Subject: A below-knee socket that adjusts itself

Hello,

Our gait laboratory needs an auto-adjusting transtibial prosthetic socket, complete with the leg below it. A stump shrinks and swells through the day, and our wearers lose their fit or get sores. We want the socket to sense this, correct it, and store its readings on a memory card that we can take out without opening the leg. We expect 12 a year, each for one wearer.

The socket must make up for 40 cm³ of shrinkage and 35 cm³ of swelling, and cross that whole range within a minute. The limb presses on the wall with about 35 kPa at rest and 100 kPa at a stance peak, and drags down on it with up to 25 kPa. The drive itself must not press any part of the limb with more than 60 kPa. The fit must hold without power. With a dead battery the wearer must be able to slacken it with one hand control and take the leg off.

Wearers weigh up to 100 kg, so please work to ISO 10328, level P5, with 1,230 N at the forefoot as the hard walking step. The leg may weigh 2.4 kg without shoe and liner. Between knee and shoe nothing may stand more than 85 mm from the leg's centreline, because it goes under trousers. It must run from half past six to eleven at night, 16.5 hours, between -10 and 40 °C, with sweat running down inside.

It has to take standard prosthetic parts: four M6 bolts on a 36 mm square, a pyramid adapter, 30 mm tube and a liner with an M10 pin.

We can pay about €6,000 a leg. It will be made by a small machining and nylon-printing workshop, which has no moulding press and no autoclave.

Kind regards

The designer's answer:

**What the limb asks of the wall**

Volume sets the travel, and pressure sets the force. If parts of the wall move, their area times their stroke must give 40 cm³ inward and 35 cm³ outward. The structure has a separate load: 1,230 N at the forefoot, 100 mm ahead of the tube, bends the leg with 123 N m. The moving parts should stay out of that path.

**Moving panels in a stiff wall**

Air bladders would follow the limb well, but a small leak loses the fit, and it has to hold without power. A split shell drawn together by a cable holds, but the split cuts the wall that carries the 123 N m. I choose rigid panels in windows, with struts of full wall between them.

One rear panel of 50 x 87 mm has about 4,100 mm². Alone it would need 40,000 / 4,100 = 9.8 mm of stroke, all on one side of the limb. Two front panels of 35 x 83 mm bring the total to 9,580 mm². A stroke of 5 mm in and 4.5 mm out then gives 48 and 43 cm³. At 35 kPa the limb pushes with about 145 N on the rear panel and 100 N on each front one; at 100 kPa, with 410 and 275 N.

**Getting a radial push under a trouser leg**

The wall's outside is about 42 mm from the centreline at the panels. A gearmotor 54 mm long, set radially, would end near 96 mm, beyond the 85 mm limit. So each lead screw lies along the limb, and a linkage turns its travel through a right angle. A wedge would do this too, but it slides under the full load.

In the linkage a long link, 20 mm between centres, runs from nut to panel. A short link of 10 mm ties its middle to a fixed pivot, so the panel's rod moves on a straight radial line (a Scott Russell linkage). Each panel turns freely on its rod and settles where the limb's pressure is centred.

The leverage changes along the stroke. Panel force over nut force is 9 / 17.9 = 0.50 at the loose end and 18.5 / 7.6 = 2.43 at the tight end. The loose end therefore sizes the drive and the tight end the safeguards. At a stance peak the rear nut carries 410 / 0.504 = 813 N, and each fixed pivot there 410 / 2 x 20 / 9 = 456 N. Pivots and middle pins are 42CrMo4.

Downward drag tries to push the nut off its screw line: 100 N on the rear panel becomes 100 x 2.43 = 243 N outward. The frame has a pair of ways for this, so the screw carries thrust only.

**One motor or three**

Three motors could push each panel separately, but a dead battery would then leave three drives to release. With one motor the screws are geared together, and one hand wheel slackens them all. This saves two gearmotors and adds six universal joints, so price does not settle it; the single hand control does. The cost of the choice is that one panel can receive all the force.

A 15-tooth pinion turns a 92-tooth ring round the adapter bolts, and three 24-tooth pinions take the drive off it. Cardan shafts climb to the screws, almost straight at the rear and at 20 to 21 degrees in front, about the angle at which the joints are rated. A square bar slides in a square tube and overlaps by 8 to 15 mm, so one pair of lengths fits all three.

**Torque, speed and holding**

At the loose end the resting push is 345 / 0.504 = 685 N on the three nuts. For M5 x 0.8 with friction of 0.15 the screws need 685 x 2.24 mm x tan 13.1° = 0.36 N m, or 1.36 N m at the ring. The 0.3 N m motor gives 0.3 x 92 / 15 = 1.84 N m, about 1.58 after losses. The margin is 16%, and friction in the links' pins must still come out of it.

The motor's 50 rpm turns the screws at 31 rpm, and 12.8 turns cross the range in 25 s. Firmware holds the panels to 0.25 mm a second at most, so that the wearer can react. Near the tight end the leverage makes them slower still, and the whole range takes about 39 s. If one screw jams, its shaft sees up to 2.1 x 24 / 92 = 0.55 N m, and the joints are rated for 1 N m. The thread's lead angle is 3.3 degrees against about 10 of friction, so a steady load needs no brake.

**The wearer's weight goes round the plastic**

Plate, sensor block, gear hub and pyramid are clamped to the lock by four M6 x 55 bolts. The 123 N m puts 123,000 / (2 x 36) = 1,710 N on each bolt of a pair. Plate, block and hub are aluminium. The nylon gear housing is 13.8 mm high beside a 14 mm hub, so it carries none of this.

The socket wall is 5 mm: a nylon skin under 2.4 mm of carbon and epoxy. I estimate 90 MPa in the carbon at the windows in the worst step. Nylon alone, 5 mm thick, would see about 90 x 2.4 / 5 = 43 MPa, close to its strength.

**Making twelve a year**

No mould pays for itself at this volume and price, and every wall differs. Skin, panels, covers, gear housing and cases are sintered PA12, with bearing seats reamed afterwards. The skin also serves as the form for the braid, which is laid up by hand and infused under vacuum, so no autoclave is needed. Frames, mounts and hub are milled from 7075, and links are laser-cut from C45. The same frame, nut, links and cover serve all three places. Lock, pyramid, clamp, foot, joints and bearings are bought.

**Sensing, power and sweat**

Three flat coils in the wall measure the gap to a liner with an iron-loaded skin, and a fourth reads the pin's depth. The wall coils' leads run in silicone-filled grooves to the block, where the pin coil's join them, and all leave as one cable to the case on the tube. A grey ribbon joins motor and case. The battery sits on the instep, with an inline plug for charging; it holds 7.2 V x 5.0 Ah = 36 Wh. A mean draw of 1.35 W takes 1.35 x 16.5 = 22.3 Wh a day. Two 18650 cells would hold 23.7 Wh and leave nothing for cold or age, so the pack has two of the larger 21700.

Sweat follows the pin's way, sealed from the block's room by an O-ring, into the hub's bore and out behind the pyramid. The memory card sits behind a rubber plug.

**Assembly and service**

Coils and inserts go into the skin, then the empty lock, then the laminate. Mechanisms and gearbox are built on the bench. The stack is bolted up, each cardan shaft is set on its pinion, the mechanism is lowered into it, and the panel is fitted from inside. Two screws from below free the motor with its pinion. One screw and two snap legs free a cover.

**Check against the brief**

- Sensing and correcting: not shown. The rule that turns the coils' readings into panel travel must be worked out, then tried on a test limb.
- Volume: met, 48 cm³ in and 43 cm³ out.
- Full range within a minute: about 39 s by calculation; against the limb's resting pressure, to be tested.
- Resting and peak pressure, drag: to be tested. At rest the drive has 16% in hand at its worst point, but friction in the linkage may use up most of that. It must be worked out before release, and if too little is left, the motor must be stronger.
- Drive pressure of 60 kPa: missed. The current limit falls as the leverage rises and holds the total near 480 N, a mean of 50 kPa. One front panel taking it all would press with 480 / 2,740 = 175 kPa. There is no force sensor; firmware and a stop 5.2 mm inside flush are the guards. Each panel must get force sensing that takes in its whole load and blocks further tightening, without the firmware's help, before any part of the limb bears 60 kPa; a pressure map of each wearer's own limb, taken at the fitting from a low setting upward, must set the limit. Still to be worked out are the sensor's place between limb and linkage, the way of its leads from a panel that moves and tilts, and the circuit that stops the motor.
- Holding without power: to be tested. The thread's angle holds a steady load, but walking shakes it; if the screws creep, they need a brake. The panels' position is lost with the power, and only the loose stop gives it back. If they opened to it at every switch-on, a wearer who is standing could fall. So they go there only when all four coils read an empty socket, and otherwise stay put. Whoever switches the leg on while wearing it gets no correction until it has been taken off once. That stays open until a sensor on a nut reads the position at switch-on.
- Hand release: one wheel slackens all panels and a button frees the pin. The wheel turns the gearmotor backwards, so its effort is to be tested. If it is too stiff, the motor needs a clutch.
- 100 kg, P5: to be tested. The hand lay-up is the uncertain part.
- Mass: about 2.2 kg estimated against 2.4, without the force sensors; to be weighed with them.
- Trouser room: met, about 74 mm at the case's corner. The battery stands further forward, but it lies on the shoe.
- Running time: to be tested in the cold. At room temperature new cells last the 16.5 hours with 62% of their charge used. If age leaves 80% of it, and -10 °C about 80% of that at so slow a draw, 36 x 0.8 x 0.8 = 23.0 Wh remain for the day's 22.3. That is only 3% in hand, and the force sensors will draw on it. The mean draw must come down or the pack grow.
- Temperature: the acetal ring has 0.25 mm of play on its hub and loses about 0.16 at -10 °C, so it stays free; the rest is to be tested.
- Sweat: drained and sealed at the pin, but the leg has no IP rating; to be tested. Some can reach the blackened C45 links and extension shafts and the screws' thrust bearings through the panels' 1 mm gaps, so links and shafts must be plated or stainless, and these bearings stainless.
- Memory card: met for access, since the 11 mm card passes a 13 mm hole behind the plug. Its holder isn't in the model yet.
- Standard parts: met for four M6 on a 36 mm square, pyramid, 30 mm tube and M10 pin. The coils need a liner with an iron-loaded skin, though, and a source for it must be found.
- Workshop limits: met, as nothing is moulded in a press and the laminate cures without an autoclave.
- Price: not costed; quotes must be set against the €6,000 before release. The absence of moulds, the repeated mechanism and the bought adapters serve it.

The model that follows still lacks the force sensors. I will release no leg to a wearer without them.

design.py (build123d, millimetres) builds the pieces and their assembly, and ends with product, the parts list, where each made piece names the folder of its shop programs. Its other words: bodies: what moves as one, the first standing still; joins: how the copies of a body hold; joints: a tree, each at 0 in the pose drawn; stops: copies that meet at the end of a range; loops: pins that close a linkage; couples: gears, screws, belts and cables; springs: their two ends; cables: drawn only; order: each copy with the way it comes from, and how far; show: about six seconds of the product at work; stands: false if it is held, hung or bolted down; mounted: what a wall, door or bench holds; bends: pressed aside as the other moves; yearly: how many are made in a year; spec: the ratings, loads, sizes and flows of such a product; drives: what moves each axis; tools: tool points with their payload. Part 1 of 4:

FILE: design.py
"""One gearmotor turns a ring gear in the collar. Three pinions drive cardan shafts up to three lead screws
and each screw moves its panel on a straight radial line through a Scott Russell linkage.
Leg frame: origin on the socket's lower face, z up the pylon, x forward, -y the inner side.
Drive frame: origin between a mechanism's fixed pivots, x radially outward, z up its lead screw."""
import math
from bisect import bisect
from functools import cache

from build123d import *


LEAN = 21
HEIGHT = 274  # of the socket's lower face above the floor
LEG = Pos(0, 0, HEIGHT) * Rot(0, -LEAN, 0)
SIDES = (-1, 1)
LOW = (Align.CENTER, Align.CENTER, Align.MIN)
HIGH = (Align.CENTER, Align.CENTER, Align.MAX)

# Shell. Rows: height, reach behind, reach in front, half width, fullness behind, fullness in front
SHELL_ROWS = [(0, 25, 25, 25, 8, 8), (10, 25.5, 26.5, 26, 6.3, 6), (20, 28, 29.5, 28.5, 4.1, 3.9), (30, 32, 33, 32.5, 3, 2.9),
              (40, 36.5, 37, 36.5, 2.4, 2.3), (50, 40, 40, 39.5, 2.2, 2.1), (62, 41.5, 42, 41.5, 2.2, 2), (80, 41.5, 43, 42, 2.2, 1.9),
              (100, 41.5, 43.5, 42, 2.2, 1.85), (128, 43, 45.5, 42.5, 2.2, 1.8), (150, 45.5, 47.5, 43.5, 2.2, 1.8), (170, 47.5, 50, 45, 2.2, 1.8),
              (190, 49.5, 53.5, 48, 2.2, 1.8), (204, 51, 56, 50.5, 2.2, 1.8), (211, 53, 57, 51.5, 2.15, 1.8), (218, 61, 58, 52.5, 2, 1.8),
              (232, 65, 60, 54, 2, 1.85), (243, 65, 63, 55, 2, 1.9), (252, 65, 70.5, 55.5, 2, 1.9), (268, 65, 73, 56, 2, 2), (296, 65, 73, 56, 2, 2)]
WALL, LAMINATE = 5, 2.4  # the whole wall, and the six plies of carbon on its outside
NECK_TOP, EAR_GAP = 24, (8.8, 21)  # below NECK_TOP the nylon skin is a cup round the lock; its four gaps, so wide and high, let the laminate onto the lock's ears
SHELL_SECTIONS, SHELL_POINTS = 60, 60  # lofted sections, and points round each
BRIM = [(-70, 213), (-56, 218), (-42, 220), (-29, 229), (-21, 252), (-12, 278), (12, 292), (36, 289), (51, 275), (61, 259), (69, 250), (82, 246)]  # trim line
CUP = 30  # height of the floor that the limb's end meets
PANEL_GAP = 1
BRIM_R, EDGE_R, PANEL_R = 1.5, 1, 2.5  # every edge that the limb passes is rounded
PANEL_PAD = (6, 25, -15.3)  # the small pad on a front panel, under the stay: its width, height and face
PANEL_HEEL = (18, 5, -36, -13.3)  # on a front panel's back, which falls away from the rails: width, thickness, height and face
INSERT_L, STAY_INSERT_L, INSERT_ROOM = 5.7, 4, 1.2  # anchors, buried under the laminate

# The three mechanisms: rear, inner front, outer front (the last mirrors the second
# Rows: azimuth, radius and sideways offset of the fixed pivots, their height, roll, outward tilt
STATIONS = [(180, 60.5, 0, 124.5, 0, 7), (-60, 61, -2, 128.5, 2, 0), (60, 61, 2, 128.5, -2, 0)]
DRIVES = [Rot(0, 0, az) * Pos(r, y, z) * Rot(roll, tilt, 0) for az, r, y, z, roll, tilt in STATIONS]
WINDOWS = [(52, 89, 18), (37, 85, 15), (37, 85, 15)]  # width, height, corner radius

# Linkage
LINK = 20  # between the long link's end pins; the short link is half as long
FLUSH = 13.5  # from the lead screw to the tilt rod with the panel flush
PANEL_IN, PANEL_OUT = 5, 4.5
# A panel tilts freely on its rod until the limb's pressure is centred there, so that the mount carries no moment. At the ends of its tilt it lies on the rails or on the stay,
# 36 to 43 from the rod. Fully out, as for donning, that leaves about 6 degrees, which brings an edge no further in than the wall.
PANEL_TILTS = [(-12.4, 10.8), (-12.5, 9.9), (-12.5, 9.9)]  # when flush
LINK_W, LINK_T, LINK_PLAY = 5.5, 2.5, 0.1
PIN, LINK_PIN, PIN_PLAY, PIN_PRESS = 3, 3.5, 0.05, 2.98  # pivots and ISO 2338 dowels; trunnions and middle pins; the reamed holes that run on them or grip a dowel
BARREL_D, WAIST_D, WAIST_R = 4.6, 3.2, 3  # the middle pin between its shoulders, and its waist, which passes the lead screw
NUT_W, NUT_H, NUT_BACK = 14, 6, -4.5
# The nut's two grooves straddle the frame's ways. The limb's downward drag presses it outward onto them, with 243 N for 100 at the tight end; its key holds it the other way
WAY_X, WAY_PLAY, WAY_GAP, WAY_W, WAY_Z = (3, 4.8), (0.05, 0.1), 7, 29, (-19, -1)
NECK_W, KEY_W, KEY_H, KEY_T = 4.8, 12, 4, 1.3
GROOVE_X = (WAY_X[0] - WAY_PLAY[0], WAY_X[1] + WAY_PLAY[1])
NUT_FRONT = GROOVE_X[1] + KEY_T
LONG_Y = NUT_W / 2 + LINK_PLAY
SHORT_Y = LONG_Y + LINK_T + LINK_PLAY
TRUNNION_Y = LONG_Y + LINK_T - LINK_PLAY
ROD_D, ROD_PLAY, ROD_SCREW = 5, 0.05, 3
MOUNT_L, MOUNT_R, MOUNT_BASE, MOUNT_T = 20, 3.6, -18.7, 2  # its eye meets the frame's boss 0.4 beyond the loose end: the loose stop
GLUE = 0.1


def nut_drop(reach):
    """How far the nut stands below the fixed pivots when the tilt rod is `reach` from the lead screw."""
    return math.sqrt(LINK ** 2 - reach ** 2)


NUT_Z = -nut_drop(FLUSH)

# Frame
FRAME_IN, FRAME_OUT, FRAME_TOP, FRAME_END = -5, 4, 6.5, -74
HEAD_W, WAIST_W, RAILS_W, SLOT_W = 36, 32, 28, 12
STEPS, STEP_H = (-14, -22.5), 2
BAR_TOP, BAR_END = -25, -28  # the lower bar
BOSS_W, BOSS_END = 13.8, -4  # the upper bar's bearing boss, which stops the nut 0.2 beyond the panel's tight end
ROOM_TOP, ROOM_STEP = 3.2, -17.5
ROOM_W, THROAT_W = 2 * (SHORT_Y + LINK_T + 0.8), 2 * (SHORT_Y + 0.1)
CRADLE_Z, CRADLE_TOP, CRADLE_PLAY = (-57.5, -54), 1, 0.1  # a web behind the extension shaft, which takes a knock on the cardan shaft
CUTTER_R, WAY_R = 1.6, 1.05  # inside corners
RAIL_Y, RAIL_PITCH, RAIL_HOLES, RAIL_FIRST, RAIL_HOLE = 10, 6.35, 4, -70.5, 3.4
ANCHORS = [(side * RAIL_Y, RAIL_FIRST + k * RAIL_PITCH) for side in SIDES for k in (0, 2)]
STAY_T, STAY_W, STAY_TIP_W, STAY_L, STAY_SHOULDER, STAY_BEND, STAY_X = 3.2, 8, 6, 48, 30, 5, -3.1
STAY_ROOT, STAY_ROOT_T, STAY_ROOT_W, STAY_BLEND, STAY_HEEL = 4.2, 4.8, 18, 4, 1  # it thickens and flares into the head, with a radius on every side
STAY = Plane((STAY_X, 0, FRAME_TOP), x_dir=(0, 1, 0), z_dir=(math.cos(math.radians(STAY_BEND)), 0, math.sin(math.radians(STAY_BEND))))  # its outer face
STAY_SEAT = STAY.location * Pos(0, STAY_L, -STAY_T)
PEG_D, PEG_L, PEG_Y, PEG_Z = 2, 2, 15.5, 3.5
COVER_M, COVER_SCREW_L, COVER_SCREW_X, COVER_SCREW_Z = 2, 10, 5.2, 3  # the screw in the cover's brow
PIVOT_M, PIVOT_HEAD, PIVOT_HEAD_H, PIVOT_RELIEF, PIVOT_HEX, PIVOT_HEX_H = 4, 5.8, 2.2, (3.1, 1.5), 2, 1.2
PIVOT_THREAD = HEAD_W / 2 - SHORT_Y - LINK_T - LINK_PLAY
COVER_SIDE = [(5.2, FRAME_TOP), (9.2, -1), (9.5, -10), (6.5, BAR_END)]  # the crown, seen from the side
COVER_EDGE, COVER_TAPER, COVER_PLAY = 7, -15, 0.35
LEG_T, LEG_TIP, LEG_Z, BARB = 2.2, 1.1, (-23.3, -21.3), 0.65  # the cover's tapered snap legs, ramped both ways

# Lead screw and its bearings
SCREW_D, SCREW_PITCH, SCREW_CHAMFER = 5, 0.8, 0.5  # M5, greased; its lead angle of 3.3 degrees holds without power
JOURNAL, SHAFT, FLAT, FLAT_L = 3, 4, 0.5, 7  # journals of lead screw and motor; shafts of pinions and cardans; each flat runs 0.5 past its set screw
BUSH_D, BUSH_L, BUSH_FLANGE, BUSH_FLANGE_T, BUSH_PLAY = 6, 4, 9, 1.5, 0.04  # sintered bushes; the lower one's flange takes the screw's pull on the loose stop
BEARING_W, BEARING_FLANGE, BEARING_FLANGE_T, RING_T = 2.5, 0.6, 0.6, 0.6
GEAR_BEARING_D, GEAR_RACE_D = 7, SHAFT + 2 * RING_T  # MF74, in the collar
GEAR_SEAT = GEAR_BEARING_D + 0.03  # reamed, with room for retaining compound
THRUST_D, THRUST_H, THRUST_WASHER = 8, 3.5, 1  # F3-8M, which takes the limb's push
THREAD_Z = (BAR_TOP + THRUST_H, BOSS_END - 0.3)
SPIGOT, END_FLOAT = 7.5, 0.1  # every shaft enters its hub this far
COUPLING_D, COUPLING_L, COUPLING_TOP = 8, 16, BAR_END - BUSH_FLANGE_T - END_FLOAT
COUPLING_SCREWS = ((COUPLING_TOP - 4, JOURNAL), (COUPLING_TOP - COUPLING_L + 4, SHAFT))  # height, and the shaft that it bears on
SCREW_Z = (COUPLING_TOP - SPIGOT, BOSS_END + BUSH_L + 0.3)
SET_M, SET_L, NOTCH = 3, 3, 3.1  # ISO 4026; on the lead screw it stands in a notch, and so holds it endways too

# Cardan shafts
JOINT_D, JOINT_L, CAP_L, CAP_STUB = 8, 18, 5, (6.4, 3.5)  # JOINT_L: from the cross to either end
CROSS, CROSS_PIN, EAR_R, THROAT = 4.4, 2, 1.9, 4
UPPER_CROSS_Z, LOWER_CROSS_Z = -76.5, -0.5
EXTENSION_D, EXTENSION_Z = 4.5, (UPPER_CROSS_Z + JOINT_L, COUPLING_TOP - COUPLING_L)
CRADLE_W = EXTENSION_D + 2 * CRADLE_PLAY
SLIP_BAR, SLIP_TUBE, SLIP_WALL, SLIP_BAR_L, SLIP_TUBE_L = 3, 4, 0.45, 23, 20
WHEEL_D, WHEEL_H, WHEEL_FLUTES, WHEEL_FLUTE = 22, 8, 10, 3.5  # hand wheel on the outer cardan shaft, which slackens all three panels without power

# Adapter stack: four M6 on a 36 mm square (51 mm bolt circle), the prosthetic four-hole pattern
BOLT_SQUARE, BOLT_M, BOLT_HOLE, BOLT_L = 36, 6, 6.6, 55
BOLTS = [(i * BOLT_SQUARE / 2, j * BOLT_SQUARE / 2) for i in SIDES for j in SIDES]
GUIDES = (BOLTS[0], BOLTS[3])  # sleeves round two of the bolts sit on their heads in the block's reamed holes, and line up plate and hub with it
GUIDE_D, GUIDE_BORE, GUIDE_Z, GUIDE_HEAD = 8, 6.4, (-24, -0.3), 9.2
GUIDE_PLAY, GUIDE_IN_HUB, GUIDE_IN_PLATE = 0.04, 8.1, 9.6  # room for retaining compound in the block; the holes that slip over nose and head
PLATE_W, PLATE_R, PLATE_T, PIN_WAY = 50, 7, 3, 8
BLOCK_W, BLOCK_R, BLOCK_END = 48, 8, -19
BLOCK_ROOM, BLOCK_FLOOR = (45, 24, 3.5), -16
FORMER_D, FORMER_BARREL, FORMER_BORE, FORMER_FOOT, FORMER_CHEEK, FORMER_L, WINDING_D = 14, 9, 7, 10, 1, 12.8, 12.5  # pin coil
# Sweat runs down the pin's way, which an O-ring seals from the block's room, into the hub's bore and out behind the pyramid. The room weeps into the same bore
FORMER_HEAD, SEAL, SEAL_GROOVE, SEAL_SQUEEZE = (16, 2.5), (9, 2), 2.6, 0.45
WEEP_D, WEEP_R, DRAIN_Y, DRAIN_W, DRAIN_H, DRAIN_END = 3, 11, -7, 4, 2.5, -30
SOCKET_X, SOCKET_Z, SOCKET_D = 3, -10, 6  # the sensor lead's outlet on the outer side
LEAD_R, LEAD_WAY, LEAD_D, GROOVE = 21, 2.4, 0.8, 1.6  # ways of the coil leads down the wall and through the neck, filled with silicone
COIL_SOCKET, COIL_PLUG = (7.5, 4.2, 7), (6, 3, 7)  # each wall coil's keyed 4-way plug in the block: width, height, length
COIL_PLUG_GRIP = 0.04  # the socket's friction lock
COIL_PLUG_OUT, COIL_PLUGS_AT = 3, [(-1, -16, 0), (-4, 12, 0), (16, -2, 90)]  # the socket's mouth, and the azimuth toward its back

# Gear collar
MODULE, RING_TEETH, PINION_TEETH, MOTOR_TEETH = 0.8, 92, 24, 15
BACKLASH, RING_BACKLASH = 0.2, 0.04  # most of it comes off the brass teeth
PINION_AZ, MOTOR_AZ = (180, -72, 72), -44
PINION_R, MOTOR_R = MODULE * (RING_TEETH + PINION_TEETH) / 2, MODULE * (RING_TEETH + MOTOR_TEETH) / 2
COLLAR_TOP, GEAR_ROOM, COLLAR_END, FLOOR_END, HUB_END = BLOCK_END, (-28.5, -21.5), -30, -32.8, -33
FACE_Z = (-27.5, -22.5)
SHOULDER_Z = (GEAR_ROOM[0] + BEARING_FLANGE_T + 0.15, GEAR_ROOM[1] - BEARING_FLANGE_T - 0.15)
HUB_D, HUB_PLAY, HUB_BORE, RING_BOSS, RING_PLAY, RING_CHAMFER = 62, 0.25, 30, 68, 0.2, 0.4  # greased; the acetal ring stays free in frost
COLLAR_R, PINION_LOBE, MOTOR_LOBE, SCREW_LOBE, COLLAR_BLEND, TIP_ROOM = 40, 12.4, 9.5, (36, 9.5), 4, 0.7
COLLAR_SCREW_R, COLLAR_SCREW_AZ, COLLAR_SCREW_L = 41.5, (0, -100, 100, -127, 127, -160, 160), 9.5
DOWELS = [(side * 27.5, 0) for side in SIDES]  # pressed into the hub; they hold collar and floor, and so each pinion's two seats, in line
DOWEL_L, DOWEL_SLIP, KEY_PLAY = 12, 3.02, 0.3
TAPPING_D, TAPPING_PILOT, TAPPING_HOLE = 2.2, 1.75, 2.5
MOTOR_Z, MOTOR_D, MOTOR_PCD, MOTOR_BOSS, MOTOR_SHAFT_L = -42, 17, 13, (7, 1.5), 11.5
MOTOR_PARTS = (5, 28.5, 13.5, 7)  # lengths of flange, gearhead, can and encoder; the gearhead takes in the can's black end
MOTOR_SCREW_Z, MOTOR_HUB, MOTOR_HUB_END, MOTOR_SET_Z, MOTOR_SET_L, POST_BORE = -33, 7.5, -39.5, -36, 2.5, 9  # the short set screw lies flush, and turns 0.7 clear of the post
POST_SCREW_AT, POST_EAR, POST_EAR_T, POST_SCREW_L = ((42, -27), (51, -57)), 3.5, 6.5, 16  # two screws from below free the motor with its pinion
POST_PILOT, POST_PLAY = 16.4, 0.3  # the pinion's own bearing centres the post before its screws are tightened

# Shuttle lock and liner
LOCK_D, LOCK_Z, LOCK_EAR, LOCK_THREAD = 39, 4, 4.8, 17  # LOCK_Z: the laminate's floor, which the four bolts clamp
LATCH_Z, LATCH_D, LATCH_H, LATCH_Y, LATCH_TRAVEL, SPRING_END, SPRING_D = 10.5, 10, 7, (-13, 6), 3, 14, 5  # a plunger with two flats
GLAND_M, GLAND_PITCH, GLAND_Y, GLAND_HEX, GLAND_HEAD, GLAND_PLAY = 11, 0.75, -28.3, 13, 2.5, 0.4  # spring and plunger go in after laminating, behind this screwed gland
LATCH_FLOAT, GLAND_NOSE = 0.15, 2  # the gland's plain nose passes the thread's run-out, and seats this far behind the plunger, whose lip so reaches the bottom of a notch
DISH = (36, 12, 26)  # the funnel: diameter at the top and at the bottom, and the bottom's height
LINER_PIN, NOTCH_D, NOTCH_PITCH, NOTCH_W, LINER_PIN_END, LINER_PIN_M = 6, 4, 3, 1.6, -12, 10  # M10 liner pin
BUTTON_D, BUTTON_T, BUTTON_Y, STEM_D = 20, 7, -44, 8
STUD_M, STUD_L, STUD_IN_LATCH, STEM_THREAD, STEM_DRILL = 4, 16, 5.5, 12, (3.3, 14)  # the steel stud between latch and button
LINER_GAP, LINER_T, LINER_TOP = 0.6, 4, 296
KNEE_ROWS = [(200, 45, 49.5, 44, 2.2, 1.8), (222, 49, 52.5, 47, 2.1, 1.8), (244, 50, 57.5, 49, 2, 1.9), (264, 51, 66.5, 50, 2, 1.9), (LINER_TOP, 51, 67, 50, 2, 2)]

# Wall sensors: azimuth, height and pocket depth of each coil
COILS = [(-117, 162, 1.1), (117, 162, 1.1), (0, 84, 0.7)]
COIL_D, COIL_EYE, COIL_TAIL, COIL_T, COIL_BEND = 32, 10, (10, 16), 0.5, 36

# Pyramid, tube clamp and pylon: prosthetic male pyramid under four M8 set screws, 30 mm tube
PYRAMID_T, PYRAMID_R, DOME_R, DOME_D, PYRAMID_W, PYRAMID_Z, PYRAMID_FLARE, PYRAMID_CORNER = 4, 9, 25, 37, 12, (-42, -54), 15, 4  # the receiver is seated on the dome
POCKET_W, POCKET_R, POCKET_TOP = 27.6, 9, -43.5  # the receiver's room, in which the pyramid swings 7 degrees each way on its dome
RECEIVER_D, RECEIVER_Z, RECEIVER_BORE, GRUB_Z, GRUB_M, GRUB_L = 38, (-57, -41), 25, -50, 8, 12
CLAMP_D, CLAMP_END, CLAMP_AZ, LUG_X, LUG_W, LUG_H, SLIT = 35, -85, 50, 20.5, 14, 9, 1.5
PYLON_D, PYLON_WALL, PYLON_Z = 30, 2, (-152, -58)
SHANK_Z = (-190, -122.5)  # the foot's own tube clamp
CLAMP_SCREW_Z, CLAMP_HEADS = (-69.5, -127.5), (-1, 1)  # the upper screw's head looks forward, past the motor and the case

# Shoe, cut across at 45 degrees. Rows: x and z on heel or sole, rise to the instep, half width, fullness below and above, place of the widest line
SHOE_ROWS = [(-74, -120, 97, 35, 2.2, 2.3, 0.5), (-73, -141, 96, 35, 2.2, 2.3, 0.5), (-73, -161, 96, 35, 2.2, 2.3, 0.5), (-77, -181, 100, 35, 2.1, 2.2, 0.5),
             (-83, -206, 107, 35, 2.1, 2.1, 0.5), (-89, -234, 114, 36, 2.1, 2.1, 0.45), (-83, -257, 116, 37, 2.4, 2, 0.4), (-62, -268, 112, 38, 3, 2, 0.35),
             (-30, -267, 97, 39, 3.4, 2, 0.3), (3, -262, 80, 40, 3.4, 2, 0.3), (34, -259, 65, 43, 3.4, 2, 0.3), (64, -261, 55, 46, 3.4, 2, 0.3),
             (95, -265, 49, 48, 3.4, 2, 0.3), (126, -265, 42, 46, 3.2, 2.1, 0.3), (155, -262, 32, 39, 3, 2.2, 0.35), (180, -256, 21, 27, 2.6, 2.2, 0.4),
             (196, -249, 9, 11, 2.2, 2.1, 0.5)]
SHOE_T, FOOT_T = 3, 5
SHOE_TOP = [(-80, -140), (-55, -139), (-30, -132), (4, -124), (34, -128)]
FOOT_TOP = -131
SOLE_LINE = [(-95, -232), (-76, -251), (-55, -259), (0, -253), (45, -251), (100, -256), (160, -254), (190, -246), (212, -236)]
SHOE_PANELS = [[(-25, -202), (15, -189), (52, -204), (12, -222), (-18, -212)],  # sunk between the overlays: flank, forefoot, heel and ankle
               [(23, -224), (54, -207), (72, -213), (80, -231), (105, -238), (130, -229), (164, -241), (143, -248), (103, -247), (66, -241)],
               [(-76, -240), (-46, -226), (-33, -229), (-22, -244), (-57, -250), (-70, -247)],
               [(-90, -152), (-55, -150), (-30, -143), (3, -136), (22, -152), (27, -171), (-28, -189), (-58, -180), (-90, -174)]]
SHOE_SEAMS = [[(-80, -232), (-44, -214), (-29, -219), (-23, -217)], [(179, -215), (170, -228), (170, -240)], [(33, -173), (77, -197), (105, -218), (118, -213), (124, -195)]]  # heel band, toe cap, lacing
SHOE_PANEL_T, SHOE_SEAM_W = 1.2, 1.6
LACE_D, LACE = 3.5, [(41, -19, -163), (67, -19, -179), (94, -15, -193), (109, -19, -203), (112, -30, -213), (104, -34, -215), (95, -29, -206), (86, -24, -196), (63, -24, -184), (40, -23, -166)]
KEEL = [(0, -186), (6, -208), (34, -231), (90, -247), (160, -246)]  # the foot's carbon leaves
HEEL = [(34, -231), (0, -241), (-35, -248), (-62, -247)]

# Electronics case on the outer side of the pylon, below the key's way to the outer alignment screw
CASE = Plane((17, 27, -78), x_dir=(-1, 0, 0), z_dir=(0, 1, 0)).location
CASE_L, CASE_W, CASE_H, CASE_R, CASE_WALL = 80, 60, 18, 6, 2
BOARD_L, BOARD_W, BOARD_R, BOARD_T, BOARD_Z, BOARD_HOLE = 75, 55, 3.5, 1.6, 7, 2.7
BOARD_SCREWS = [(i * 33, j * 23) for i in SIDES for j in SIDES]
# JST GH and PH plugs. Rows: end of the case, place along it, the nose's width and height, its middle above the board, its reach into the case, the body's height and middle
PORTS = {"sensors": (1, 7, 19.2, 2, 1.8, 4.55, 4.2, 2.2), "battery": (1, -12, 4.4, 4.1, 2.85, 5.65, 4.6, 2.85), "motor": (-1, 0, 12.4, 4.1, 2.85, 5.65, 4.6, 2.85)}
PLUG_RIM, PLUG_OUT, PORT_PLAY = 0.7, 3, 0.4
SWITCH_AT, SWITCH_BODY, SWITCH_LEVER, SWITCH_THROW = (14, -21.5), (12.7, 6.7, 6.4), (3.9, 7), 2.2  # its lever stands out of the lid, on the leg's outer side
SWITCH_PITCH, SWITCH_HOLE = 4.7, 1.6
CARD_X, CARD_Z, CARD_HOLE, CARD_CAP = -18.2, 10, 13, (15.5, 1.2)  # a fingertip reaches the microSD card, 11 x 1, once the rubber plug is out
CARD_Y, CARD_OUT, CARD_ROOM, CARD_PLUG_L = -18.7, 9.7, 0.9, 2.2  # the holder's middle, the latched card's edge beyond it, and the air between that edge and the plug
CARD_SEAT = CARD_Y - CARD_OUT - CARD_ROOM - CARD_PLUG_L  # the plug's cap sits on a boss outside the wall
SADDLE_Z, SADDLE_D, SADDLE_EAR, SADDLE_GAP, ARM_W = (-121.5, -111.5), 38, 20, 1, 18

# Battery on the instep, and its strap
PACK_SLOPE = 37
PACK = Pos(85.4, 0, -160.8) * Rot(0, PACK_SLOPE, 0)
PACK_L, PACK_W, PACK_H, PACK_R, PACK_WALL, PACK_SPLIT = 90, 54, 30, 9, 2, 5.5
PACK_SKIRT = (0.9, 1.5)  # the lid laps over the box, bedded in silicone
CELLS = (73, 43, 22)  # two 21700 side by side
PACK_SCREWS = [(-40, -6), (-40, 6), (40, -6), (40, 6)]
PACK_LEAD_Y, PACK_LEAD_Z = -13, -3.5
PAD = (50, 16)  # hook-and-loop pad between the pack and the shoe
STRAP_W, STRAP_T, STRAP_Z, EYE_X, EYE_R, EYE_TAB = 25, 1.5, 7, -53, 4.5, (12, 6)


def polar(radius, azimuth, z=0.0):
    return Vector(radius * math.cos(math.radians(azimuth)), radius * math.sin(math.radians(azimuth)), z)


def axes(origin, z_dir, x_dir):
    return Plane(origin, x_dir=x_dir, z_dir=z_dir).location


def rod(diameter, z0, z1, at=(0, 0)):
    """A cylinder along z from z0 to z1."""
    return Solid.make_cylinder(diameter / 2, abs(z1 - z0), Plane((*at, min(z0, z1))))


def turned(points):
    """The solid of a half section given as (radius, z)."""
    with BuildPart() as part:
        with BuildSketch(Plane.XZ):
            Polygon(*points, align=None)
        revolve(axis=Axis.Z)
    return part.part


def row_at(rows, x):
    """A table's values at x, on curves through its rows that never overshoot them."""
    k = min(max(bisect([row[0] for row in rows], x) - 1, 0), len(rows) - 2)
    rate = lambda i, j: (rows[i + 1][j] - rows[i][j]) / (rows[i + 1][0] - rows[i][0])

    def slope(i, j):
        p, q = rate(max(i - 1, 0), j), rate(min(i, len(rows) - 2), j)
        return 2 * p * q / (p + q) if p * q > 0 else 0

    h = rows[k + 1][0] - rows[k][0]
    t = (x - rows[k][0]) / h
    return [(1 + 2 * t) * (1 - t) ** 2 * rows[k][j] + t * (1 - t) ** 2 * h * slope(k, j) + t * t * (3 - 2 * t) * rows[k + 1][j] + t * t * (t - 1) * h * slope(k + 1, j)
            for j in range(1, len(rows[0]))]


def skin(sections):
    """A smooth solid through closed, plane sections, each a ring of points."""
    return Solid.make_loft([Wire(Edge.make_spline(ring, periodic=True, parameters=list(range(len(ring) + 1)))) for ring in sections])


# ---------------------------------------------------------------- shell, panels, liner

def form_radius(azimuth, z, rows=SHELL_ROWS):
    behind, front, half, full_behind, full_front = row_at(rows, z)
    way = polar(1, azimuth)
    reach, n = (front, full_front) if way.X > 0 else (behind, full_behind)
    return (abs(way.X / reach) ** n + abs(way.Y / half) ** n) ** (-1 / n)


def slant(azimuth, z):
    """The radial depth that makes 1 mm of wall."""
    slope = (form_radius(azimuth, z + 3) - form_radius(azimuth, z - 3)) / 6
    return min(math.hypot(1, slope), 1.25)


def inner_radius(azimuth, z):
    return form_radius(azimuth, z) - WALL * slant(azimuth, z)


def seat(drive, x, z):
    return drive * axes((x, 0, z), (1, 0, 0), (0, 1, 0))


RAIL_SEATS = [seat(drive, FRAME_IN, RAIL_FIRST + RAIL_PITCH) for drive in DRIVES]
STAY_SEATS = [drive * STAY_SEAT for drive in DRIVES]
# Mounds over the anchors: seat, half width and half height of the top, height over the seat before it is cut flat, length of the blend
MOUNDS = [(Plane(place), 13, 8, 1.5, 17) for place in RAIL_SEATS] + [(Plane(place), 1, 1, 1.2, 14) for place in STAY_SEATS] \
    + [(Plane(seat(drive, MOUNT_BASE + MOUNT_T, 0)), 5, 8, -0.4, 14) for drive in DRIVES]


@cache
def outer_radius(azimuth, z):
    radius, way = form_radius(azimuth, z), polar(1, azimuth)
    for top, half_w, half_h, proud, blend in MOUNDS:
        if way.dot(top.z_dir) > 0.5 and abs(z - top.origin.Z) < half_h + blend + 6:
            level = ((top.origin - Vector(0, 0, z)).dot(top.z_dir) + proud) / way.dot(top.z_dir)
            off = polar(level, azimuth, z) - top.origin
            away = math.hypot(max(abs(off.dot(top.x_dir)) - half_w, 0), max(abs(off.dot(top.y_dir)) - half_h, 0)) / blend
            if away < 1 and level > radius:
                radius += (level - radius) * (1 - away) ** 3 * (1 + 3 * away)
    return radius


def outer_slant(azimuth, z):
    """The radial depth that makes 1 mm under the outer face, mounds and all."""
    radius, turn = outer_radius(azimuth, z), 3
    up = (outer_radius(azimuth, z + 2) - outer_radius(azimuth, z - 2)) / 4
    round_ = (outer_radius(azimuth + turn, z) - outer_radius(azimuth - turn, z)) / (2 * math.radians(turn) * radius)
    return min(math.hypot(1, up, round_), 1.8)


def sleeve(radius, z0, z1, count, points):
    heights = [z0 + (z1 - z0) * k / count for k in range(count + 1)]
    return skin([[polar(radius(a, z), a, z) for a in (100 + 360 * k / points for k in range(points))] for z in heights])


SHELL_TOP = SHELL_ROWS[-1][0]


@cache
def outside():
    return sleeve(outer_radius, 0, SHELL_TOP, SHELL_SECTIONS, SHELL_POINTS)


@cache
def inside():
    return sleeve(inner_radius, CUP, SHELL_TOP + 2, SHELL_SECTIONS, SHELL_POINTS // 2)


def seat_cuts(depth):
    """What cuts the mounds flat, so far under the faces on which the frames sit."""
    return [place * Pos(-22, -18, -depth) * Solid.make_box(44, 36, 6) for place in RAIL_SEATS] + [place * rod(18, -depth, 5) for place in STAY_SEATS]


def ear_gaps(glue):
    width, height = EAR_GAP
    with BuildPart() as gaps:
        for angle in (45, -45):
            Box(2 * LOCK_D, width + 2 * glue, height + glue, rotation=(0, 0, angle), align=LOW)
    return gaps.part


def under_laminate(depth):
    """The shell's outer form, so much smaller, from the laminate's floor up."""
    glue = depth - LAMINATE
    with BuildPart() as form:
        add(sleeve(lambda a, z: outer_radius(a, z) - depth * outer_slant(a, z), LOCK_Z + glue, SHELL_TOP + 1, SHELL_SECTIONS, SHELL_POINTS))
        add([ear_gaps(glue), *seat_cuts(depth)], mode=Mode.SUBTRACT)
    return form.part


@cache
def shell_blank():
    with BuildPart() as blank:
        add(outside())
        add(inside(), mode=Mode.SUBTRACT)
    return blank.part


def window(k, gap=0):
    width, height, corner = WINDOWS[k]
    with BuildPart() as prism:
        with BuildSketch(Plane(seat(DRIVES[k], -40, 0))):
            RectangleRounded(width - 2 * gap, height - 2 * gap, corner - gap)
        extrude(amount=40)
    return prism.part


def coil_place(azimuth, z, depth):
    """A coil's back on the floor of its pocket: x points into the wall, z up the wall."""
    wall = lambda a, h: polar(inner_radius(a, h), a, h)
    up = (wall(azimuth, z + COIL_D / 2) - wall(azimuth, z - COIL_D)).normalized()
    out = (wall(azimuth + 20, z) - wall(azimuth - 20, z)).cross(up).normalized()
    return axes(wall(azimuth, z) + out * depth, up, out)


def coil_body(depth, margin=0.0):
    with BuildPart() as coil:
        with BuildSketch(Plane.YZ.offset(1)):
            Circle(COIL_D / 2 + margin)
            with Locations((0, -(COIL_D / 2 + COIL_TAIL[1]) / 2)):
                Rectangle(COIL_TAIL[0] + 2 * margin, COIL_D / 2 + COIL_TAIL[1] + 2 * margin)
        extrude(amount=-10)
        add(rod(2 * COIL_BEND, -COIL_D - 2, COIL_D, (-COIL_BEND, 0)), mode=Mode.INTERSECT)
        add(rod(2 * (COIL_BEND - depth), -COIL_D - 2, COIL_D, (-COIL_BEND, 0)), mode=Mode.SUBTRACT)
    return coil.part


def lead_course(k, depth=0.5):
    """(radius, z) of a coil's lead, in its groove down the inner wall from the tail to the cup."""
    azimuth, z, _ = COILS[k]
    top = z - COIL_D + 2
    return [(inner_radius(azimuth, h) + depth, h) for h in (top - (top - CUP - 2) * i / 10 for i in range(11))]


def lead_way(k):
    azimuth, course = COILS[k][0], lead_course(k, GROOVE)
    near, far = LOCK_D / 2 - 0.5, LEAD_R + LEAD_WAY / 2
    with BuildPart() as way:
        with BuildSketch(Plane(origin=(0, 0, 0), x_dir=polar(1, azimuth), z_dir=polar(1, azimuth - 90))):
            with BuildLine():
                Spline(*course)
                Polyline(course[-1], (far, NECK_TOP - 4), (far, -1), (near, -1), (near, course[0][1]), course[0])
            make_face()
        extrude(amount=LEAD_WAY / 2, both=True)
    return way.part


def lock_flange(play=0.0):
    with BuildSketch() as flange:
        Circle(LOCK_D / 2 + play)
        for angle in (45, -45):
            SlotCenterToCenter(BOLT_SQUARE * math.sqrt(2), 2 * (LOCK_EAR + play), rotation=angle)
    return flange.sketch


def make_shell():
    with BuildPart() as shell:
        add(under_laminate(LAMINATE + GLUE))
        add([inside(), beyond(BRIM, 310)], mode=Mode.SUBTRACT)
        brim = shell.edges().filter_by(lambda e: e.bounding_box().min.Z > BRIM[0][1] - 10)
        fillet(brim.filter_by(lambda e: math.hypot((e @ 0.5).X, (e @ 0.5).Y) < inner_radius(math.degrees(math.atan2((e @ 0.5).Y, (e @ 0.5).X)), (e @ 0.5).Z) + 1), BRIM_R)
        add([window(k) for k in range(3)], mode=Mode.SUBTRACT)
        fillet([edge for wire in shell.faces().sort_by(SortBy.AREA)[-2].inner_wires() for edge in wire.edges()], EDGE_R)
        add([place * rod(4, -length - INSERT_ROOM, 1) for places, length in ((RAIL_INSERTS, INSERT_L), (STAY_INSERTS, STAY_INSERT_L)) for place in places], mode=Mode.SUBTRACT)
        add(rod(LOCK_D + 4 * GLUE, 0, CUP), mode=Mode.SUBTRACT)
        extrude(lock_flange(GLUE), amount=NECK_TOP + GLUE, mode=Mode.SUBTRACT)
        with BuildSketch(Plane.XZ):  # the notch for the lock's gland
            SlotCenterPoint((0, 0), (0, LATCH_Z), GLAND_M + 2 * GLAND_PLAY)
        extrude(amount=LOCK_D, mode=Mode.SUBTRACT)
        add([coil_place(*at) * coil_body(6, 0.3) for at in COILS], mode=Mode.SUBTRACT)
        add([lead_way(k) for k in range(3)], mode=Mode.SUBTRACT)
    return shell.part


def make_laminate():
    # The wall that carries the wearer: six plies of carbon braid over skin, anchors and lock, with a one-way tape up each strut, four more plies in the floor, and tow round the lock's ears.
    # The skin stands on the limb's carved form, with waxed blanks in its windows; the lock is empty, and plugged in pin way and side thread. A waxed plate on four shouldered studs presses the floor flat
    # and moulds its holes; waxed studs in the anchors stand out through the braid and carry the plates that press the frames' seats, so that no hole is drilled. Brim and windows are cut after the cure.
    # The worst step (1230 N, 123 N m) gives about 90 MPa at the windows and 25 at the neck, and the P5 ultimate load about 290, of the 450 that it bears.
    with BuildPart() as laminate:
        add(outside())
        add([under_laminate(LAMINATE), beyond(BRIM, 310)], mode=Mode.SUBTRACT)
        brim = laminate.edges().filter_by(lambda e: e.bounding_box().min.Z > BRIM[0][1] - 10)
        fillet(brim.filter_by(lambda e: math.hypot((e @ 0.5).X, (e @ 0.5).Y) > form_radius(math.degrees(math.atan2((e @ 0.5).Y, (e @ 0.5).X)), (e @ 0.5).Z) - 1), EDGE_R)
        add([window(k) for k in range(3)], mode=Mode.SUBTRACT)
        add(seat_cuts(0), mode=Mode.SUBTRACT)
        add([place * rod(RAIL_HOLE, -1, LAMINATE + 2) for place in RAIL_INSERTS + STAY_INSERTS], mode=Mode.SUBTRACT)
        extrude(Pos(0, 0, LOCK_Z) * lock_flange(GLUE), amount=NECK_TOP - LOCK_Z, mode=Mode.SUBTRACT)
        add([rod(PIN_WAY, 0, LOCK_Z), *(rod(BOLT_HOLE, 0, LOCK_Z, at) for at in BOLTS)], mode=Mode.SUBTRACT)
        add(PLUNGER * rod(GLAND_M + GLAND_PLAY, 0, LOCK_D), mode=Mode.SUBTRACT)
        add([lead_way(k) for k in range(3)], mode=Mode.SUBTRACT)
    return laminate.part


GUIDE_R = (GUIDE_D - GUIDE_PLAY) / 2
GUIDE_SECTION = [(GUIDE_BORE / 2, GUIDE_Z[0]), (GUIDE_R - 0.4, GUIDE_Z[0]), (GUIDE_R, GUIDE_Z[0] + 1), (GUIDE_R, -PLATE_T), (GUIDE_HEAD / 2, -PLATE_T),
                 (GUIDE_HEAD / 2, GUIDE_Z[1] - 0.5), (GUIDE_HEAD / 2 - 0.5, GUIDE_Z[1]), (GUIDE_BORE / 2, GUIDE_Z[1])]


def make_guide_sleeve():
    return turned(GUIDE_SECTION)


def panel(k):
    # Cut from the shell's whole wall; sintered like the shell
    with BuildPart() as part:
        add(shell_blank())
        add(window(k, PANEL_GAP), mode=Mode.INTERSECT)
        for side, radius in ((0, PANEL_R), (1, EDGE_R)):
            skins = part.faces().sort_by(SortBy.AREA)[-2:].sort_by(Axis((0, 0, 0), heading(DRIVES[k], x=1)))
            fillet(skins[side].outer_wire().edges(), radius)
        if k:
            width, height, face = PANEL_PAD
            with BuildSketch(Plane(seat(DRIVES[k], face, height))):
                RectangleRounded(width, width, 1.5)
            extrude(amount=-WALL / 2 - 1)
            width, thickness, height, face = PANEL_HEEL
            with BuildSketch(Plane(seat(DRIVES[k], face, height))):
                SlotOverall(width, thickness)
            extrude(amount=MOUNT_BASE - WALL - face)
        with Locations(seat(DRIVES[k], MOUNT_BASE - GLUE, 0)):
            Box(NUT_W + 2 * GLUE, MOUNT_L + 2 * GLUE, 6, align=LOW, mode=Mode.SUBTRACT)
    return part.part


def make_rear_panel():
    return panel(0)


def make_inner_panel():
    return panel(1)


def make_outer_panel():
    return panel(2)


def make_sensor_coil():
    with BuildPart() as coil:
        add(coil_body(COIL_T))
        Cylinder(COIL_EYE / 2, 10, rotation=(0, 90, 0), mode=Mode.SUBTRACT)
    return coil.part


def liner_radius(azimuth, z):
    return inner_radius(azimuth, z) - LINER_GAP if z < KNEE_ROWS[0][0] else form_radius(azimuth, z, KNEE_ROWS)


def make_liner():
    with BuildPart() as liner:
        add(sleeve(liner_radius, CUP + 0.5, LINER_TOP, 26, 24))
        add(sleeve(lambda a, z: liner_radius(a, z) - LINER_T, CUP + 11, LINER_TOP + 2, 26, 24), mode=Mode.SUBTRACT)
        add(turned([(0, DISH[2]), (DISH[1] / 2, DISH[2]), (DISH[0] / 2, CUP), (DISH[0] / 2, CUP + 1), (0, CUP + 1)]))  # end cap
        add(rod(LINER_PIN_M, DISH[2], DISH[2] + 10), mode=Mode.SUBTRACT)
    return liner.part


def make_liner_pin():
    top, r = DISH[2], LINER_PIN / 2
    notches = [LATCH_Z + NOTCH_PITCH * k for k in range(-5, 3)]
    with BuildPart() as pin:
        add(turned([(0, LINER_PIN_END), (1.5, LINER_PIN_END), (r, LINER_PIN_END + 3),
                    *[p for z in notches for p in ((r, z - NOTCH_W / 2), (NOTCH_D / 2, z - NOTCH_W / 2), (NOTCH_D / 2, z + NOTCH_W / 2), (r, z + NOTCH_W / 2 + 1))],
                    (r, top - 1.5), (5.8, top - 1.5), (5.8, top), (LINER_PIN_M / 2, top), (LINER_PIN_M / 2, top + 8), (0, top + 8)]))
    return pin.part


def latch_section(play=0.0):
    with BuildSketch() as section:
        Circle((LATCH_D + play) / 2)
        Rectangle(2 * LATCH_D, LATCH_H + play, mode=Mode.INTERSECT)
    return section.sketch


def make_lock_body():
    with BuildPart() as body:
        extrude(Pos(0, 0, LOCK_Z) * lock_flange(), amount=NECK_TOP - LOCK_Z)
        add(rod(LOCK_D, NECK_TOP, CUP))
        add([rod(BOLT_M, LOCK_Z, LOCK_Z + LOCK_THREAD, at) for at in BOLTS], mode=Mode.SUBTRACT)
        add(turned([(0, 0), (3.2, 0), (3.2, DISH[2] - 4), (DISH[1] / 2, DISH[2] - 2), (DISH[1] / 2, DISH[2]), (DISH[0] / 2, CUP), (0, CUP)]), mode=Mode.SUBTRACT)
        extrude(Plane(PLUNGER).offset(LATCH_FLOAT) * latch_section(0.1), amount=LATCH_Y[0] - LATCH_Y[1] - LATCH_TRAVEL - LATCH_FLOAT, mode=Mode.SUBTRACT)
        add([PLUNGER * rod(d, z0, LOCK_D) for d, z0 in ((SPRING_D + 0.6, LATCH_Y[0] - SPRING_END), (STEM_D + 0.3, -LATCH_TRAVEL - 0.3), (LATCH_D + 0.1, LATCH_FLOAT), (GLAND_M, GLAND_NOSE - 1.2))], mode=Mode.SUBTRACT)
    return body.part


def make_lock_gland():
    with BuildPart() as gland:
        add([rod(LATCH_D, LATCH_FLOAT, GLAND_NOSE), rod(GLAND_M, GLAND_NOSE, LATCH_Y[0] - GLAND_Y)])
        with BuildSketch(Plane.XY.offset(LATCH_Y[0] - GLAND_Y)):
            RegularPolygon(GLAND_HEX / 2, 6, major_radius=False)
        extrude(amount=GLAND_HEAD)
        Hole(STEM_D / 2 + 0.15)
    return gland.part


def make_lock_latch():
    with BuildPart() as latch:
        extrude(Plane.XZ.offset(-LATCH_Y[1]) * latch_section(), amount=LATCH_Y[1] - LATCH_Y[0])
        with BuildSketch():
            with Locations((0, -LATCH_TRAVEL / 2)):
                SlotCenterToCenter(LATCH_TRAVEL, LINER_PIN + 0.4, rotation=90)
        extrude(amount=LATCH_H, both=True, mode=Mode.SUBTRACT)
        with Locations((0, NOTCH_D / 2 + 1.1, -0.1)):
            Box(LINER_PIN + 1, 2, NOTCH_W - 0.3)  # the lip that stands in a notch of the pin
        with Locations(axes((0, LATCH_Y[0], 0), (0, 1, 0), (1, 0, 0))):
            Cylinder(STUD_M / 2, STUD_IN_LATCH + 0.7, align=LOW, mode=Mode.SUBTRACT)
    return latch.part


def make_lock_spring():
    with BuildPart() as spring:
        add(rod(SPRING_D, 0, SPRING_END - LATCH_Y[1]))
        Hole(SPRING_D / 2 - 0.5)
    return spring.part


STEM_L = LATCH_Y[0] - BUTTON_Y
BUTTON_SECTION = [(STUD_M / 2, 0), (STEM_D / 2 - 0.3, 0), (STEM_D / 2, 0.3), (STEM_D / 2, STEM_L - BUTTON_T), (BUTTON_D / 2 - 0.5, STEM_L - BUTTON_T),
                  (BUTTON_D / 2, STEM_L - BUTTON_T + 0.5), (BUTTON_D / 2, STEM_L), (0, STEM_L), (0, STEM_DRILL[1] + 0.3 * STEM_DRILL[0]),
                  (STEM_DRILL[0] / 2, STEM_DRILL[1]), (STEM_DRILL[0] / 2, STEM_THREAD), (STUD_M / 2, STEM_THREAD)]
BUTTON_EDGE = 1.5


def make_button():
    with BuildPart() as button:
        add(turned(BUTTON_SECTION))
        fillet(button.edges().group_by(Axis.Z)[-1], BUTTON_EDGE)
    return button.part


# ---------------------------------------------------------------- panel mechanism

def mirrored(half):
    return [*half, *[(-y, z) for y, z in reversed(half)]]


def frame_outline():
    with BuildSketch() as outline:
        Polygon(*mirrored([(SLOT_W / 2, CRADLE_Z[0]), (SLOT_W / 2, FRAME_END), (RAILS_W / 2, FRAME_END), (RAILS_W / 2, STEPS[1] - STEP_H), (WAIST_W / 2, STEPS[1]),
                           (WAIST_W / 2, STEPS[0] - STEP_H), (HEAD_W / 2, STEPS[0]), (HEAD_W / 2, FRAME_TOP)]), align=None)
        fillet(outline.vertices().filter_by(lambda v: v.Y > FRAME_END + 1), 3)
        fillet(outline.vertices().group_by(Axis.Y)[0], 1)
    return outline.sketch


def frame_room():
    """The linkage's room, open toward the panel."""
    with BuildSketch() as room:
        Polygon(*mirrored([(THROAT_W / 2, BAR_TOP), (THROAT_W / 2, ROOM_STEP - 1.5), (ROOM_W / 2, ROOM_STEP + 1.5), (ROOM_W / 2, ROOM_TOP), (BOSS_W / 2, ROOM_TOP), (BOSS_W / 2, BOSS_END)]), align=None)
        fillet(room.vertices().filter_by(lambda v: abs(v.Y - BOSS_END) > 0.1), CUTTER_R)
    return room.sketch


def frame_keyhole():
    """Through the room's floor: the gap between the ways, and below them the window by which the nut's key and the thrust bearing go in."""
    with BuildSketch() as keyhole:
        Polygon(*mirrored([(THROAT_W / 2, BAR_TOP), (THROAT_W / 2, WAY_Z[0]), (WAY_GAP / 2, WAY_Z[0]), (WAY_GAP / 2, BOSS_END)]), align=None)
        fillet(keyhole.vertices().filter_by(lambda v: abs(v.X) > WAY_GAP), CUTTER_R)
        fillet(keyhole.vertices().filter_by(lambda v: abs(abs(v.X) - WAY_GAP / 2) < 0.01), WAY_R)
    return keyhole.sketch


def frame_slot():
    with BuildSketch() as slot:
        with Locations((0, (BAR_END + CRADLE_Z[1]) / 2)):
            RectangleRounded(SLOT_W, BAR_END - CRADLE_Z[1], CUTTER_R)
    return slot.sketch


def frame_ways(play=0.0):
    """Where the room's floor is thickened outward, under the cover."""
    with BuildSketch() as ways:
        with Locations((0, sum(WAY_Z) / 2)):
            RectangleRounded(WAY_W + 2 * play, WAY_Z[1] - WAY_Z[0] + 2 * play, 1)
    return ways.sketch

def stay_outline():
    shoulder, eye = FRAME_TOP + STAY_SHOULDER, FRAME_TOP + STAY_L * math.cos(math.radians(STAY_BEND))
    with BuildSketch() as stay:
        Polygon(*mirrored([(STAY_ROOT_W / 2, STAY_ROOT), (STAY_ROOT_W / 2, FRAME_TOP), (STAY_W / 2, FRAME_TOP), (STAY_W / 2, shoulder - 2), (STAY_TIP_W / 2, shoulder + 2), (STAY_TIP_W / 2, eye)]), align=None)
        fillet(stay.vertices().filter_by(lambda v: abs(v.Y - FRAME_TOP) < 0.01 and abs(v.X) < STAY_W), STAY_BLEND)
        with Locations((0, eye)):
            Circle(STAY_TIP_W / 2)
    return stay.sketch


def stay_x(z):
    """Of the stay's outer face."""
    return STAY_X - (z - FRAME_TOP) * math.tan(math.radians(STAY_BEND))


STAY_TIP = FRAME_TOP + STAY_L + STAY_TIP_W
STAY_INSIDE = [(stay_x(z) - STAY_T / math.cos(math.radians(STAY_BEND)), z) for z in (STAY_TIP, FRAME_TOP + STAY_SHOULDER)] + [(STAY_X - STAY_ROOT_T, STAY_ROOT)]


def stay_side():
    with BuildSketch() as side:
        Polygon((FRAME_OUT, STAY_ROOT), (FRAME_OUT, FRAME_TOP), (STAY_X, FRAME_TOP), (stay_x(STAY_TIP), STAY_TIP), *STAY_INSIDE, align=None)
        fillet(side.vertices().sort_by_distance((STAY_X, FRAME_TOP))[0], STAY_BLEND)
    return side.sketch


COVER_SCREW = axes((COVER_SCREW_X, 0, COVER_SCREW_Z), (1, 0, 0), (0, 1, 0))


def make_frame():
    with BuildPart() as frame:
        extrude(Plane.YZ.offset(FRAME_IN) * frame_outline(), amount=FRAME_OUT - FRAME_IN, dir=(1, 0, 0))
        extrude(Plane.YZ.offset(FRAME_OUT) * frame_ways(), amount=WAY_X[1] - FRAME_OUT, dir=(1, 0, 0))
        extrude(Plane.YZ.offset(FRAME_IN) * frame_room(), amount=WAY_X[0] - FRAME_IN, dir=(1, 0, 0), mode=Mode.SUBTRACT)
        for opening in (frame_keyhole(), frame_slot()):
            extrude(Plane.YZ.offset(FRAME_IN) * opening, amount=WAY_X[1] - FRAME_IN, dir=(1, 0, 0), mode=Mode.SUBTRACT)
        for floor, width in ((CRADLE_TOP, SLOT_W), (-CRADLE_W / 2, CRADLE_W)):
            with Locations((floor, 0, sum(CRADLE_Z) / 2)):
                Box(FRAME_OUT - FRAME_IN, width, SLOT_W, align=(Align.MIN, Align.CENTER, Align.CENTER), mode=Mode.SUBTRACT)
        with BuildPart():
            extrude(Plane.YZ * stay_outline(), amount=STAY_L, both=True)
            extrude(Plane.XZ * stay_side(), amount=HEAD_W, both=True, mode=Mode.INTERSECT)
        with BuildSketch(Plane.XZ):  # the radius under the stay's heel
            with Locations((FRAME_IN - STAY_HEEL, STAY_ROOT - STAY_HEEL)):
                Rectangle(STAY_HEEL, STAY_HEEL, align=Align.MIN)
                Circle(STAY_HEEL, mode=Mode.SUBTRACT)
        extrude(amount=STAY_ROOT_W / 2, both=True)
        with Locations(STAY_SEAT):
            Cylinder(RAIL_HOLE / 2, 3 * STAY_T, mode=Mode.SUBTRACT)
        with BuildSketch(Plane.YZ):
            with Locations([(side * RAIL_Y, RAIL_FIRST + k * RAIL_PITCH) for side in SIDES for k in range(RAIL_HOLES)]):
                Circle(RAIL_HOLE / 2)
        extrude(amount=10, both=True, mode=Mode.SUBTRACT)
        with BuildSketch(Plane.YZ.offset(FRAME_OUT)):
            with Locations([(side * PEG_Y, PEG_Z) for side in SIDES]):
                Circle(PEG_D / 2)
        extrude(amount=-PEG_L - 0.5, mode=Mode.SUBTRACT)
        add([rod(BUSH_D, BAR_END, BAR_TOP), rod(BUSH_D, BOSS_END, FRAME_TOP + 2 * STAY_BLEND)], mode=Mode.SUBTRACT)
        with Locations(COVER_SCREW):
            Cylinder(COVER_M / 2, 2 * COVER_SCREW_L, align=HIGH, mode=Mode.SUBTRACT)
        with Locations([axes((0, side * ROOM_W / 2, 0), (0, side, 0), (1, 0, 0)) for side in SIDES]):
            Cylinder(PIVOT_M / 2, HEAD_W / 2, align=LOW, mode=Mode.SUBTRACT)
    return frame.part


def make_cover():
    crown = max(x for x, _ in COVER_SIDE)
    with BuildPart() as cover:
        with BuildSketch(Plane.YZ.offset(FRAME_OUT)) as plan:
            Polygon(*mirrored([(RAILS_W / 2, BAR_END), (HEAD_W / 2, COVER_TAPER), (HEAD_W / 2, FRAME_TOP)]), align=None)
            fillet(plan.vertices().filter_by(lambda v: v.Y > BAR_END + 1), 3)
        extrude(amount=crown)
        with BuildSketch(Plane.XZ) as side_view:
            Polygon((0, BAR_END), *COVER_SIDE[::-1], (0, FRAME_TOP), align=None)
            fillet(side_view.vertices().sort_by(Axis.X)[-1], 40)
        extrude(amount=HEAD_W, both=True, mode=Mode.INTERSECT)
        with BuildSketch():
            with BuildLine():
                arch = ThreePointArc((COVER_EDGE, -HEAD_W / 2 - 1), (crown + 0.3, 0), (COVER_EDGE, HEAD_W / 2 + 1))
                Polyline(arch @ 1, (0, HEAD_W / 2 + 1), (0, -HEAD_W / 2 - 1), arch @ 0)
            make_face()
        extrude(amount=40, both=True, mode=Mode.INTERSECT)
        with BuildSketch(Plane.YZ.offset(FRAME_OUT)):
            add(frame_ways(COVER_PLAY))
            with Locations((0, BAR_TOP + 0.7)):  # over the thrust bearing
                Rectangle(THRUST_D + 2, WAY_Z[0] - BAR_TOP, align=(Align.CENTER, Align.MIN))
        extrude(amount=WAY_X[1] + COVER_PLAY - FRAME_OUT, mode=Mode.SUBTRACT)
        with BuildSketch(Plane.YZ.offset(FRAME_OUT)):  # over the nut's key, from stop to stop
            low, high = -nut_drop(MOUNT_R - FRAME_IN) - KEY_H / 2, BOSS_END - (NUT_H - KEY_H) / 2
            with Locations((0, (low + high) / 2)):
                Rectangle(KEY_W + 2 * COVER_PLAY, high - low + 2 * COVER_PLAY)
        extrude(amount=NUT_FRONT + COVER_PLAY - FRAME_OUT, mode=Mode.SUBTRACT)
        add([COVER_SCREW * rod(COVER_M + 0.4, -3, 0), COVER_SCREW * rod(4.3, 0, 6)], mode=Mode.SUBTRACT)
        with BuildSketch(Plane.YZ.offset(FRAME_OUT)):
            with Locations([(side * PEG_Y, PEG_Z) for side in SIDES]):
                Circle(PEG_D / 2 - 0.15)
        extrude(amount=-PEG_L)
        y, hook = THROAT_W / 2 - 0.1, FRAME_IN + 0.05
        with BuildSketch(Plane.XY.offset(LEG_Z[0])):
            Polygon((FRAME_OUT, y - LEG_T), (FRAME_OUT, y), (hook, y), (hook - BARB, y + BARB), (hook - BARB - 0.4, y + BARB), (hook - BARB - 2, y - 0.2),
                    (hook - BARB - 2, y - LEG_TIP), (hook, y - LEG_TIP), align=None)
            mirror(about=Plane.XZ)
        extrude(amount=LEG_Z[1] - LEG_Z[0], dir=(0, 0, 1))
    return cover.part


def flat_cut(diameter, end, way):
    """What is milled off a shaft for a set screw, from its end at z = end inward along way."""
    return Solid.make_box(diameter, diameter, FLAT_L + 1).translate((diameter / 2 - FLAT, -diameter / 2, end - (1 if way > 0 else FLAT_L)))


J, LEAD_IN = JOURNAL / 2, 0.3
SLIP, SHAFT_SLIP = (JOURNAL - BUSH_PLAY) / 2, (SHAFT - 0.02) / 2  # radii of what runs in a bush, and of what slides into a hub or a glued bearing
SCREW_CORE = SCREW_D / 2 - SCREW_CHAMFER
SCREW_SECTION = [(0, SCREW_Z[0]), (SLIP - LEAD_IN, SCREW_Z[0]), (SLIP, SCREW_Z[0] + LEAD_IN), (SLIP, THREAD_Z[0]), (SCREW_CORE, THREAD_Z[0]),
                 (SCREW_D / 2, THREAD_Z[0] + SCREW_CHAMFER), (SCREW_D / 2, THREAD_Z[1] - SCREW_CHAMFER), (SCREW_CORE, THREAD_Z[1]),
                 (SLIP, THREAD_Z[1]), (SLIP, SCREW_Z[1] - LEAD_IN), (SLIP - LEAD_IN, SCREW_Z[1]), (0, SCREW_Z[1])]


def make_lead_screw():
    with BuildPart() as screw:
        add(turned(SCREW_SECTION))
        with Locations((J - FLAT, 0, COUPLING_SCREWS[0][0])):
            Box(JOURNAL, 2 * JOURNAL, NOTCH, align=(Align.MIN, Align.CENTER, Align.CENTER), mode=Mode.SUBTRACT)
    return screw.part


def make_travel_nut():
    with BuildPart() as nut:
        for width, height, (back, front) in ((NUT_W, NUT_H, (NUT_BACK, GROOVE_X[0])), (NECK_W, NUT_H, GROOVE_X), (KEY_W, KEY_H, (GROOVE_X[1], NUT_FRONT))):
            with BuildSketch(Plane.YZ.offset(back)):
                Rectangle(width, height)
            extrude(amount=front - back)
        with BuildPart() as trunnions:
            Cylinder(LINK_PIN / 2, 2 * TRUNNION_Y, rotation=(90, 0, 0))
            chamfer(trunnions.edges().filter_by(GeomType.CIRCLE), LEAD_IN)
        Hole(SCREW_D / 2)
    return nut.part


# One pin runs through both pairs of links, shut in by its shoulders. It carries their offset as a plain moment, so that no eye has to grip it:
# 0.42 N m at the loose end, which is 100 MPa at the shoulders and 130 in the waist, and three times that at a stance peak.
MIDDLE_END, MIDDLE_SHOULDER = SHORT_Y + LINK_T, LONG_Y - PIN_PLAY
MIDDLE_SECTION = [(0, MIDDLE_END), (LINK_PIN / 2 - LEAD_IN, MIDDLE_END), (LINK_PIN / 2, MIDDLE_END - LEAD_IN), (LINK_PIN / 2, MIDDLE_SHOULDER), (BARREL_D / 2, MIDDLE_SHOULDER)]


def make_middle_pin():
    with BuildPart() as pin:
        with BuildSketch(Plane.XZ):
            Polygon(*[(r, -z) for r, z in MIDDLE_SECTION], *MIDDLE_SECTION[::-1], align=None)
            with Locations((WAIST_D / 2 + WAIST_R, 0)):
                Circle(WAIST_R, mode=Mode.SUBTRACT)
        revolve(axis=Axis.Z)
    return pin.part


LONG_HOLES = [(0, LINK_PIN + PIN_PLAY), (LINK / 2, LINK_PIN + PIN_PLAY), (LINK, ROD_SCREW + 0.1)]
SHORT_HOLES = [(0, PIN + PIN_PLAY), (LINK / 2, LINK_PIN + PIN_PLAY)]


def link_outline(length):
    with BuildSketch() as outline:
        with Locations((length / 2, 0)):
            SlotCenterToCenter(length, LINK_W)
    return outline.sketch


def link(holes):
    with BuildPart() as part:
        extrude(link_outline(holes[-1][0]), amount=LINK_T)
        for x, diameter in holes:
            with Locations((x, 0)):
                Hole(diameter / 2)
    return part.part


def make_long_link():
    return link(LONG_HOLES)


def make_short_link():
    return link(SHORT_HOLES)


PIVOT_TIP = -PIVOT_THREAD - LINK_T
PIVOT_SECTION = [(0, PIVOT_TIP), (PIN / 2 - LEAD_IN, PIVOT_TIP), (PIN / 2, PIVOT_TIP + LEAD_IN), (PIN / 2, -PIVOT_THREAD), (PIVOT_M / 2 - 0.3, -PIVOT_THREAD), (PIVOT_M / 2, 0.3 - PIVOT_THREAD),
                 (PIVOT_M / 2, -PIVOT_RELIEF[1]), (PIVOT_RELIEF[0] / 2, -PIVOT_RELIEF[1]), (PIVOT_RELIEF[0] / 2, 0), (PIVOT_HEAD / 2, 0), (PIVOT_HEAD / 2, PIVOT_HEAD_H - 0.6),
                 (PIVOT_HEAD / 2 - 0.6, PIVOT_HEAD_H), (0, PIVOT_HEAD_H)]


def hex_socket(across, depth, top):
    return Solid.extrude(Face(Wire.make_polygon([polar(across / math.sqrt(3), 30 + 60 * k, top) for k in range(6)])), (0, 0, -depth))
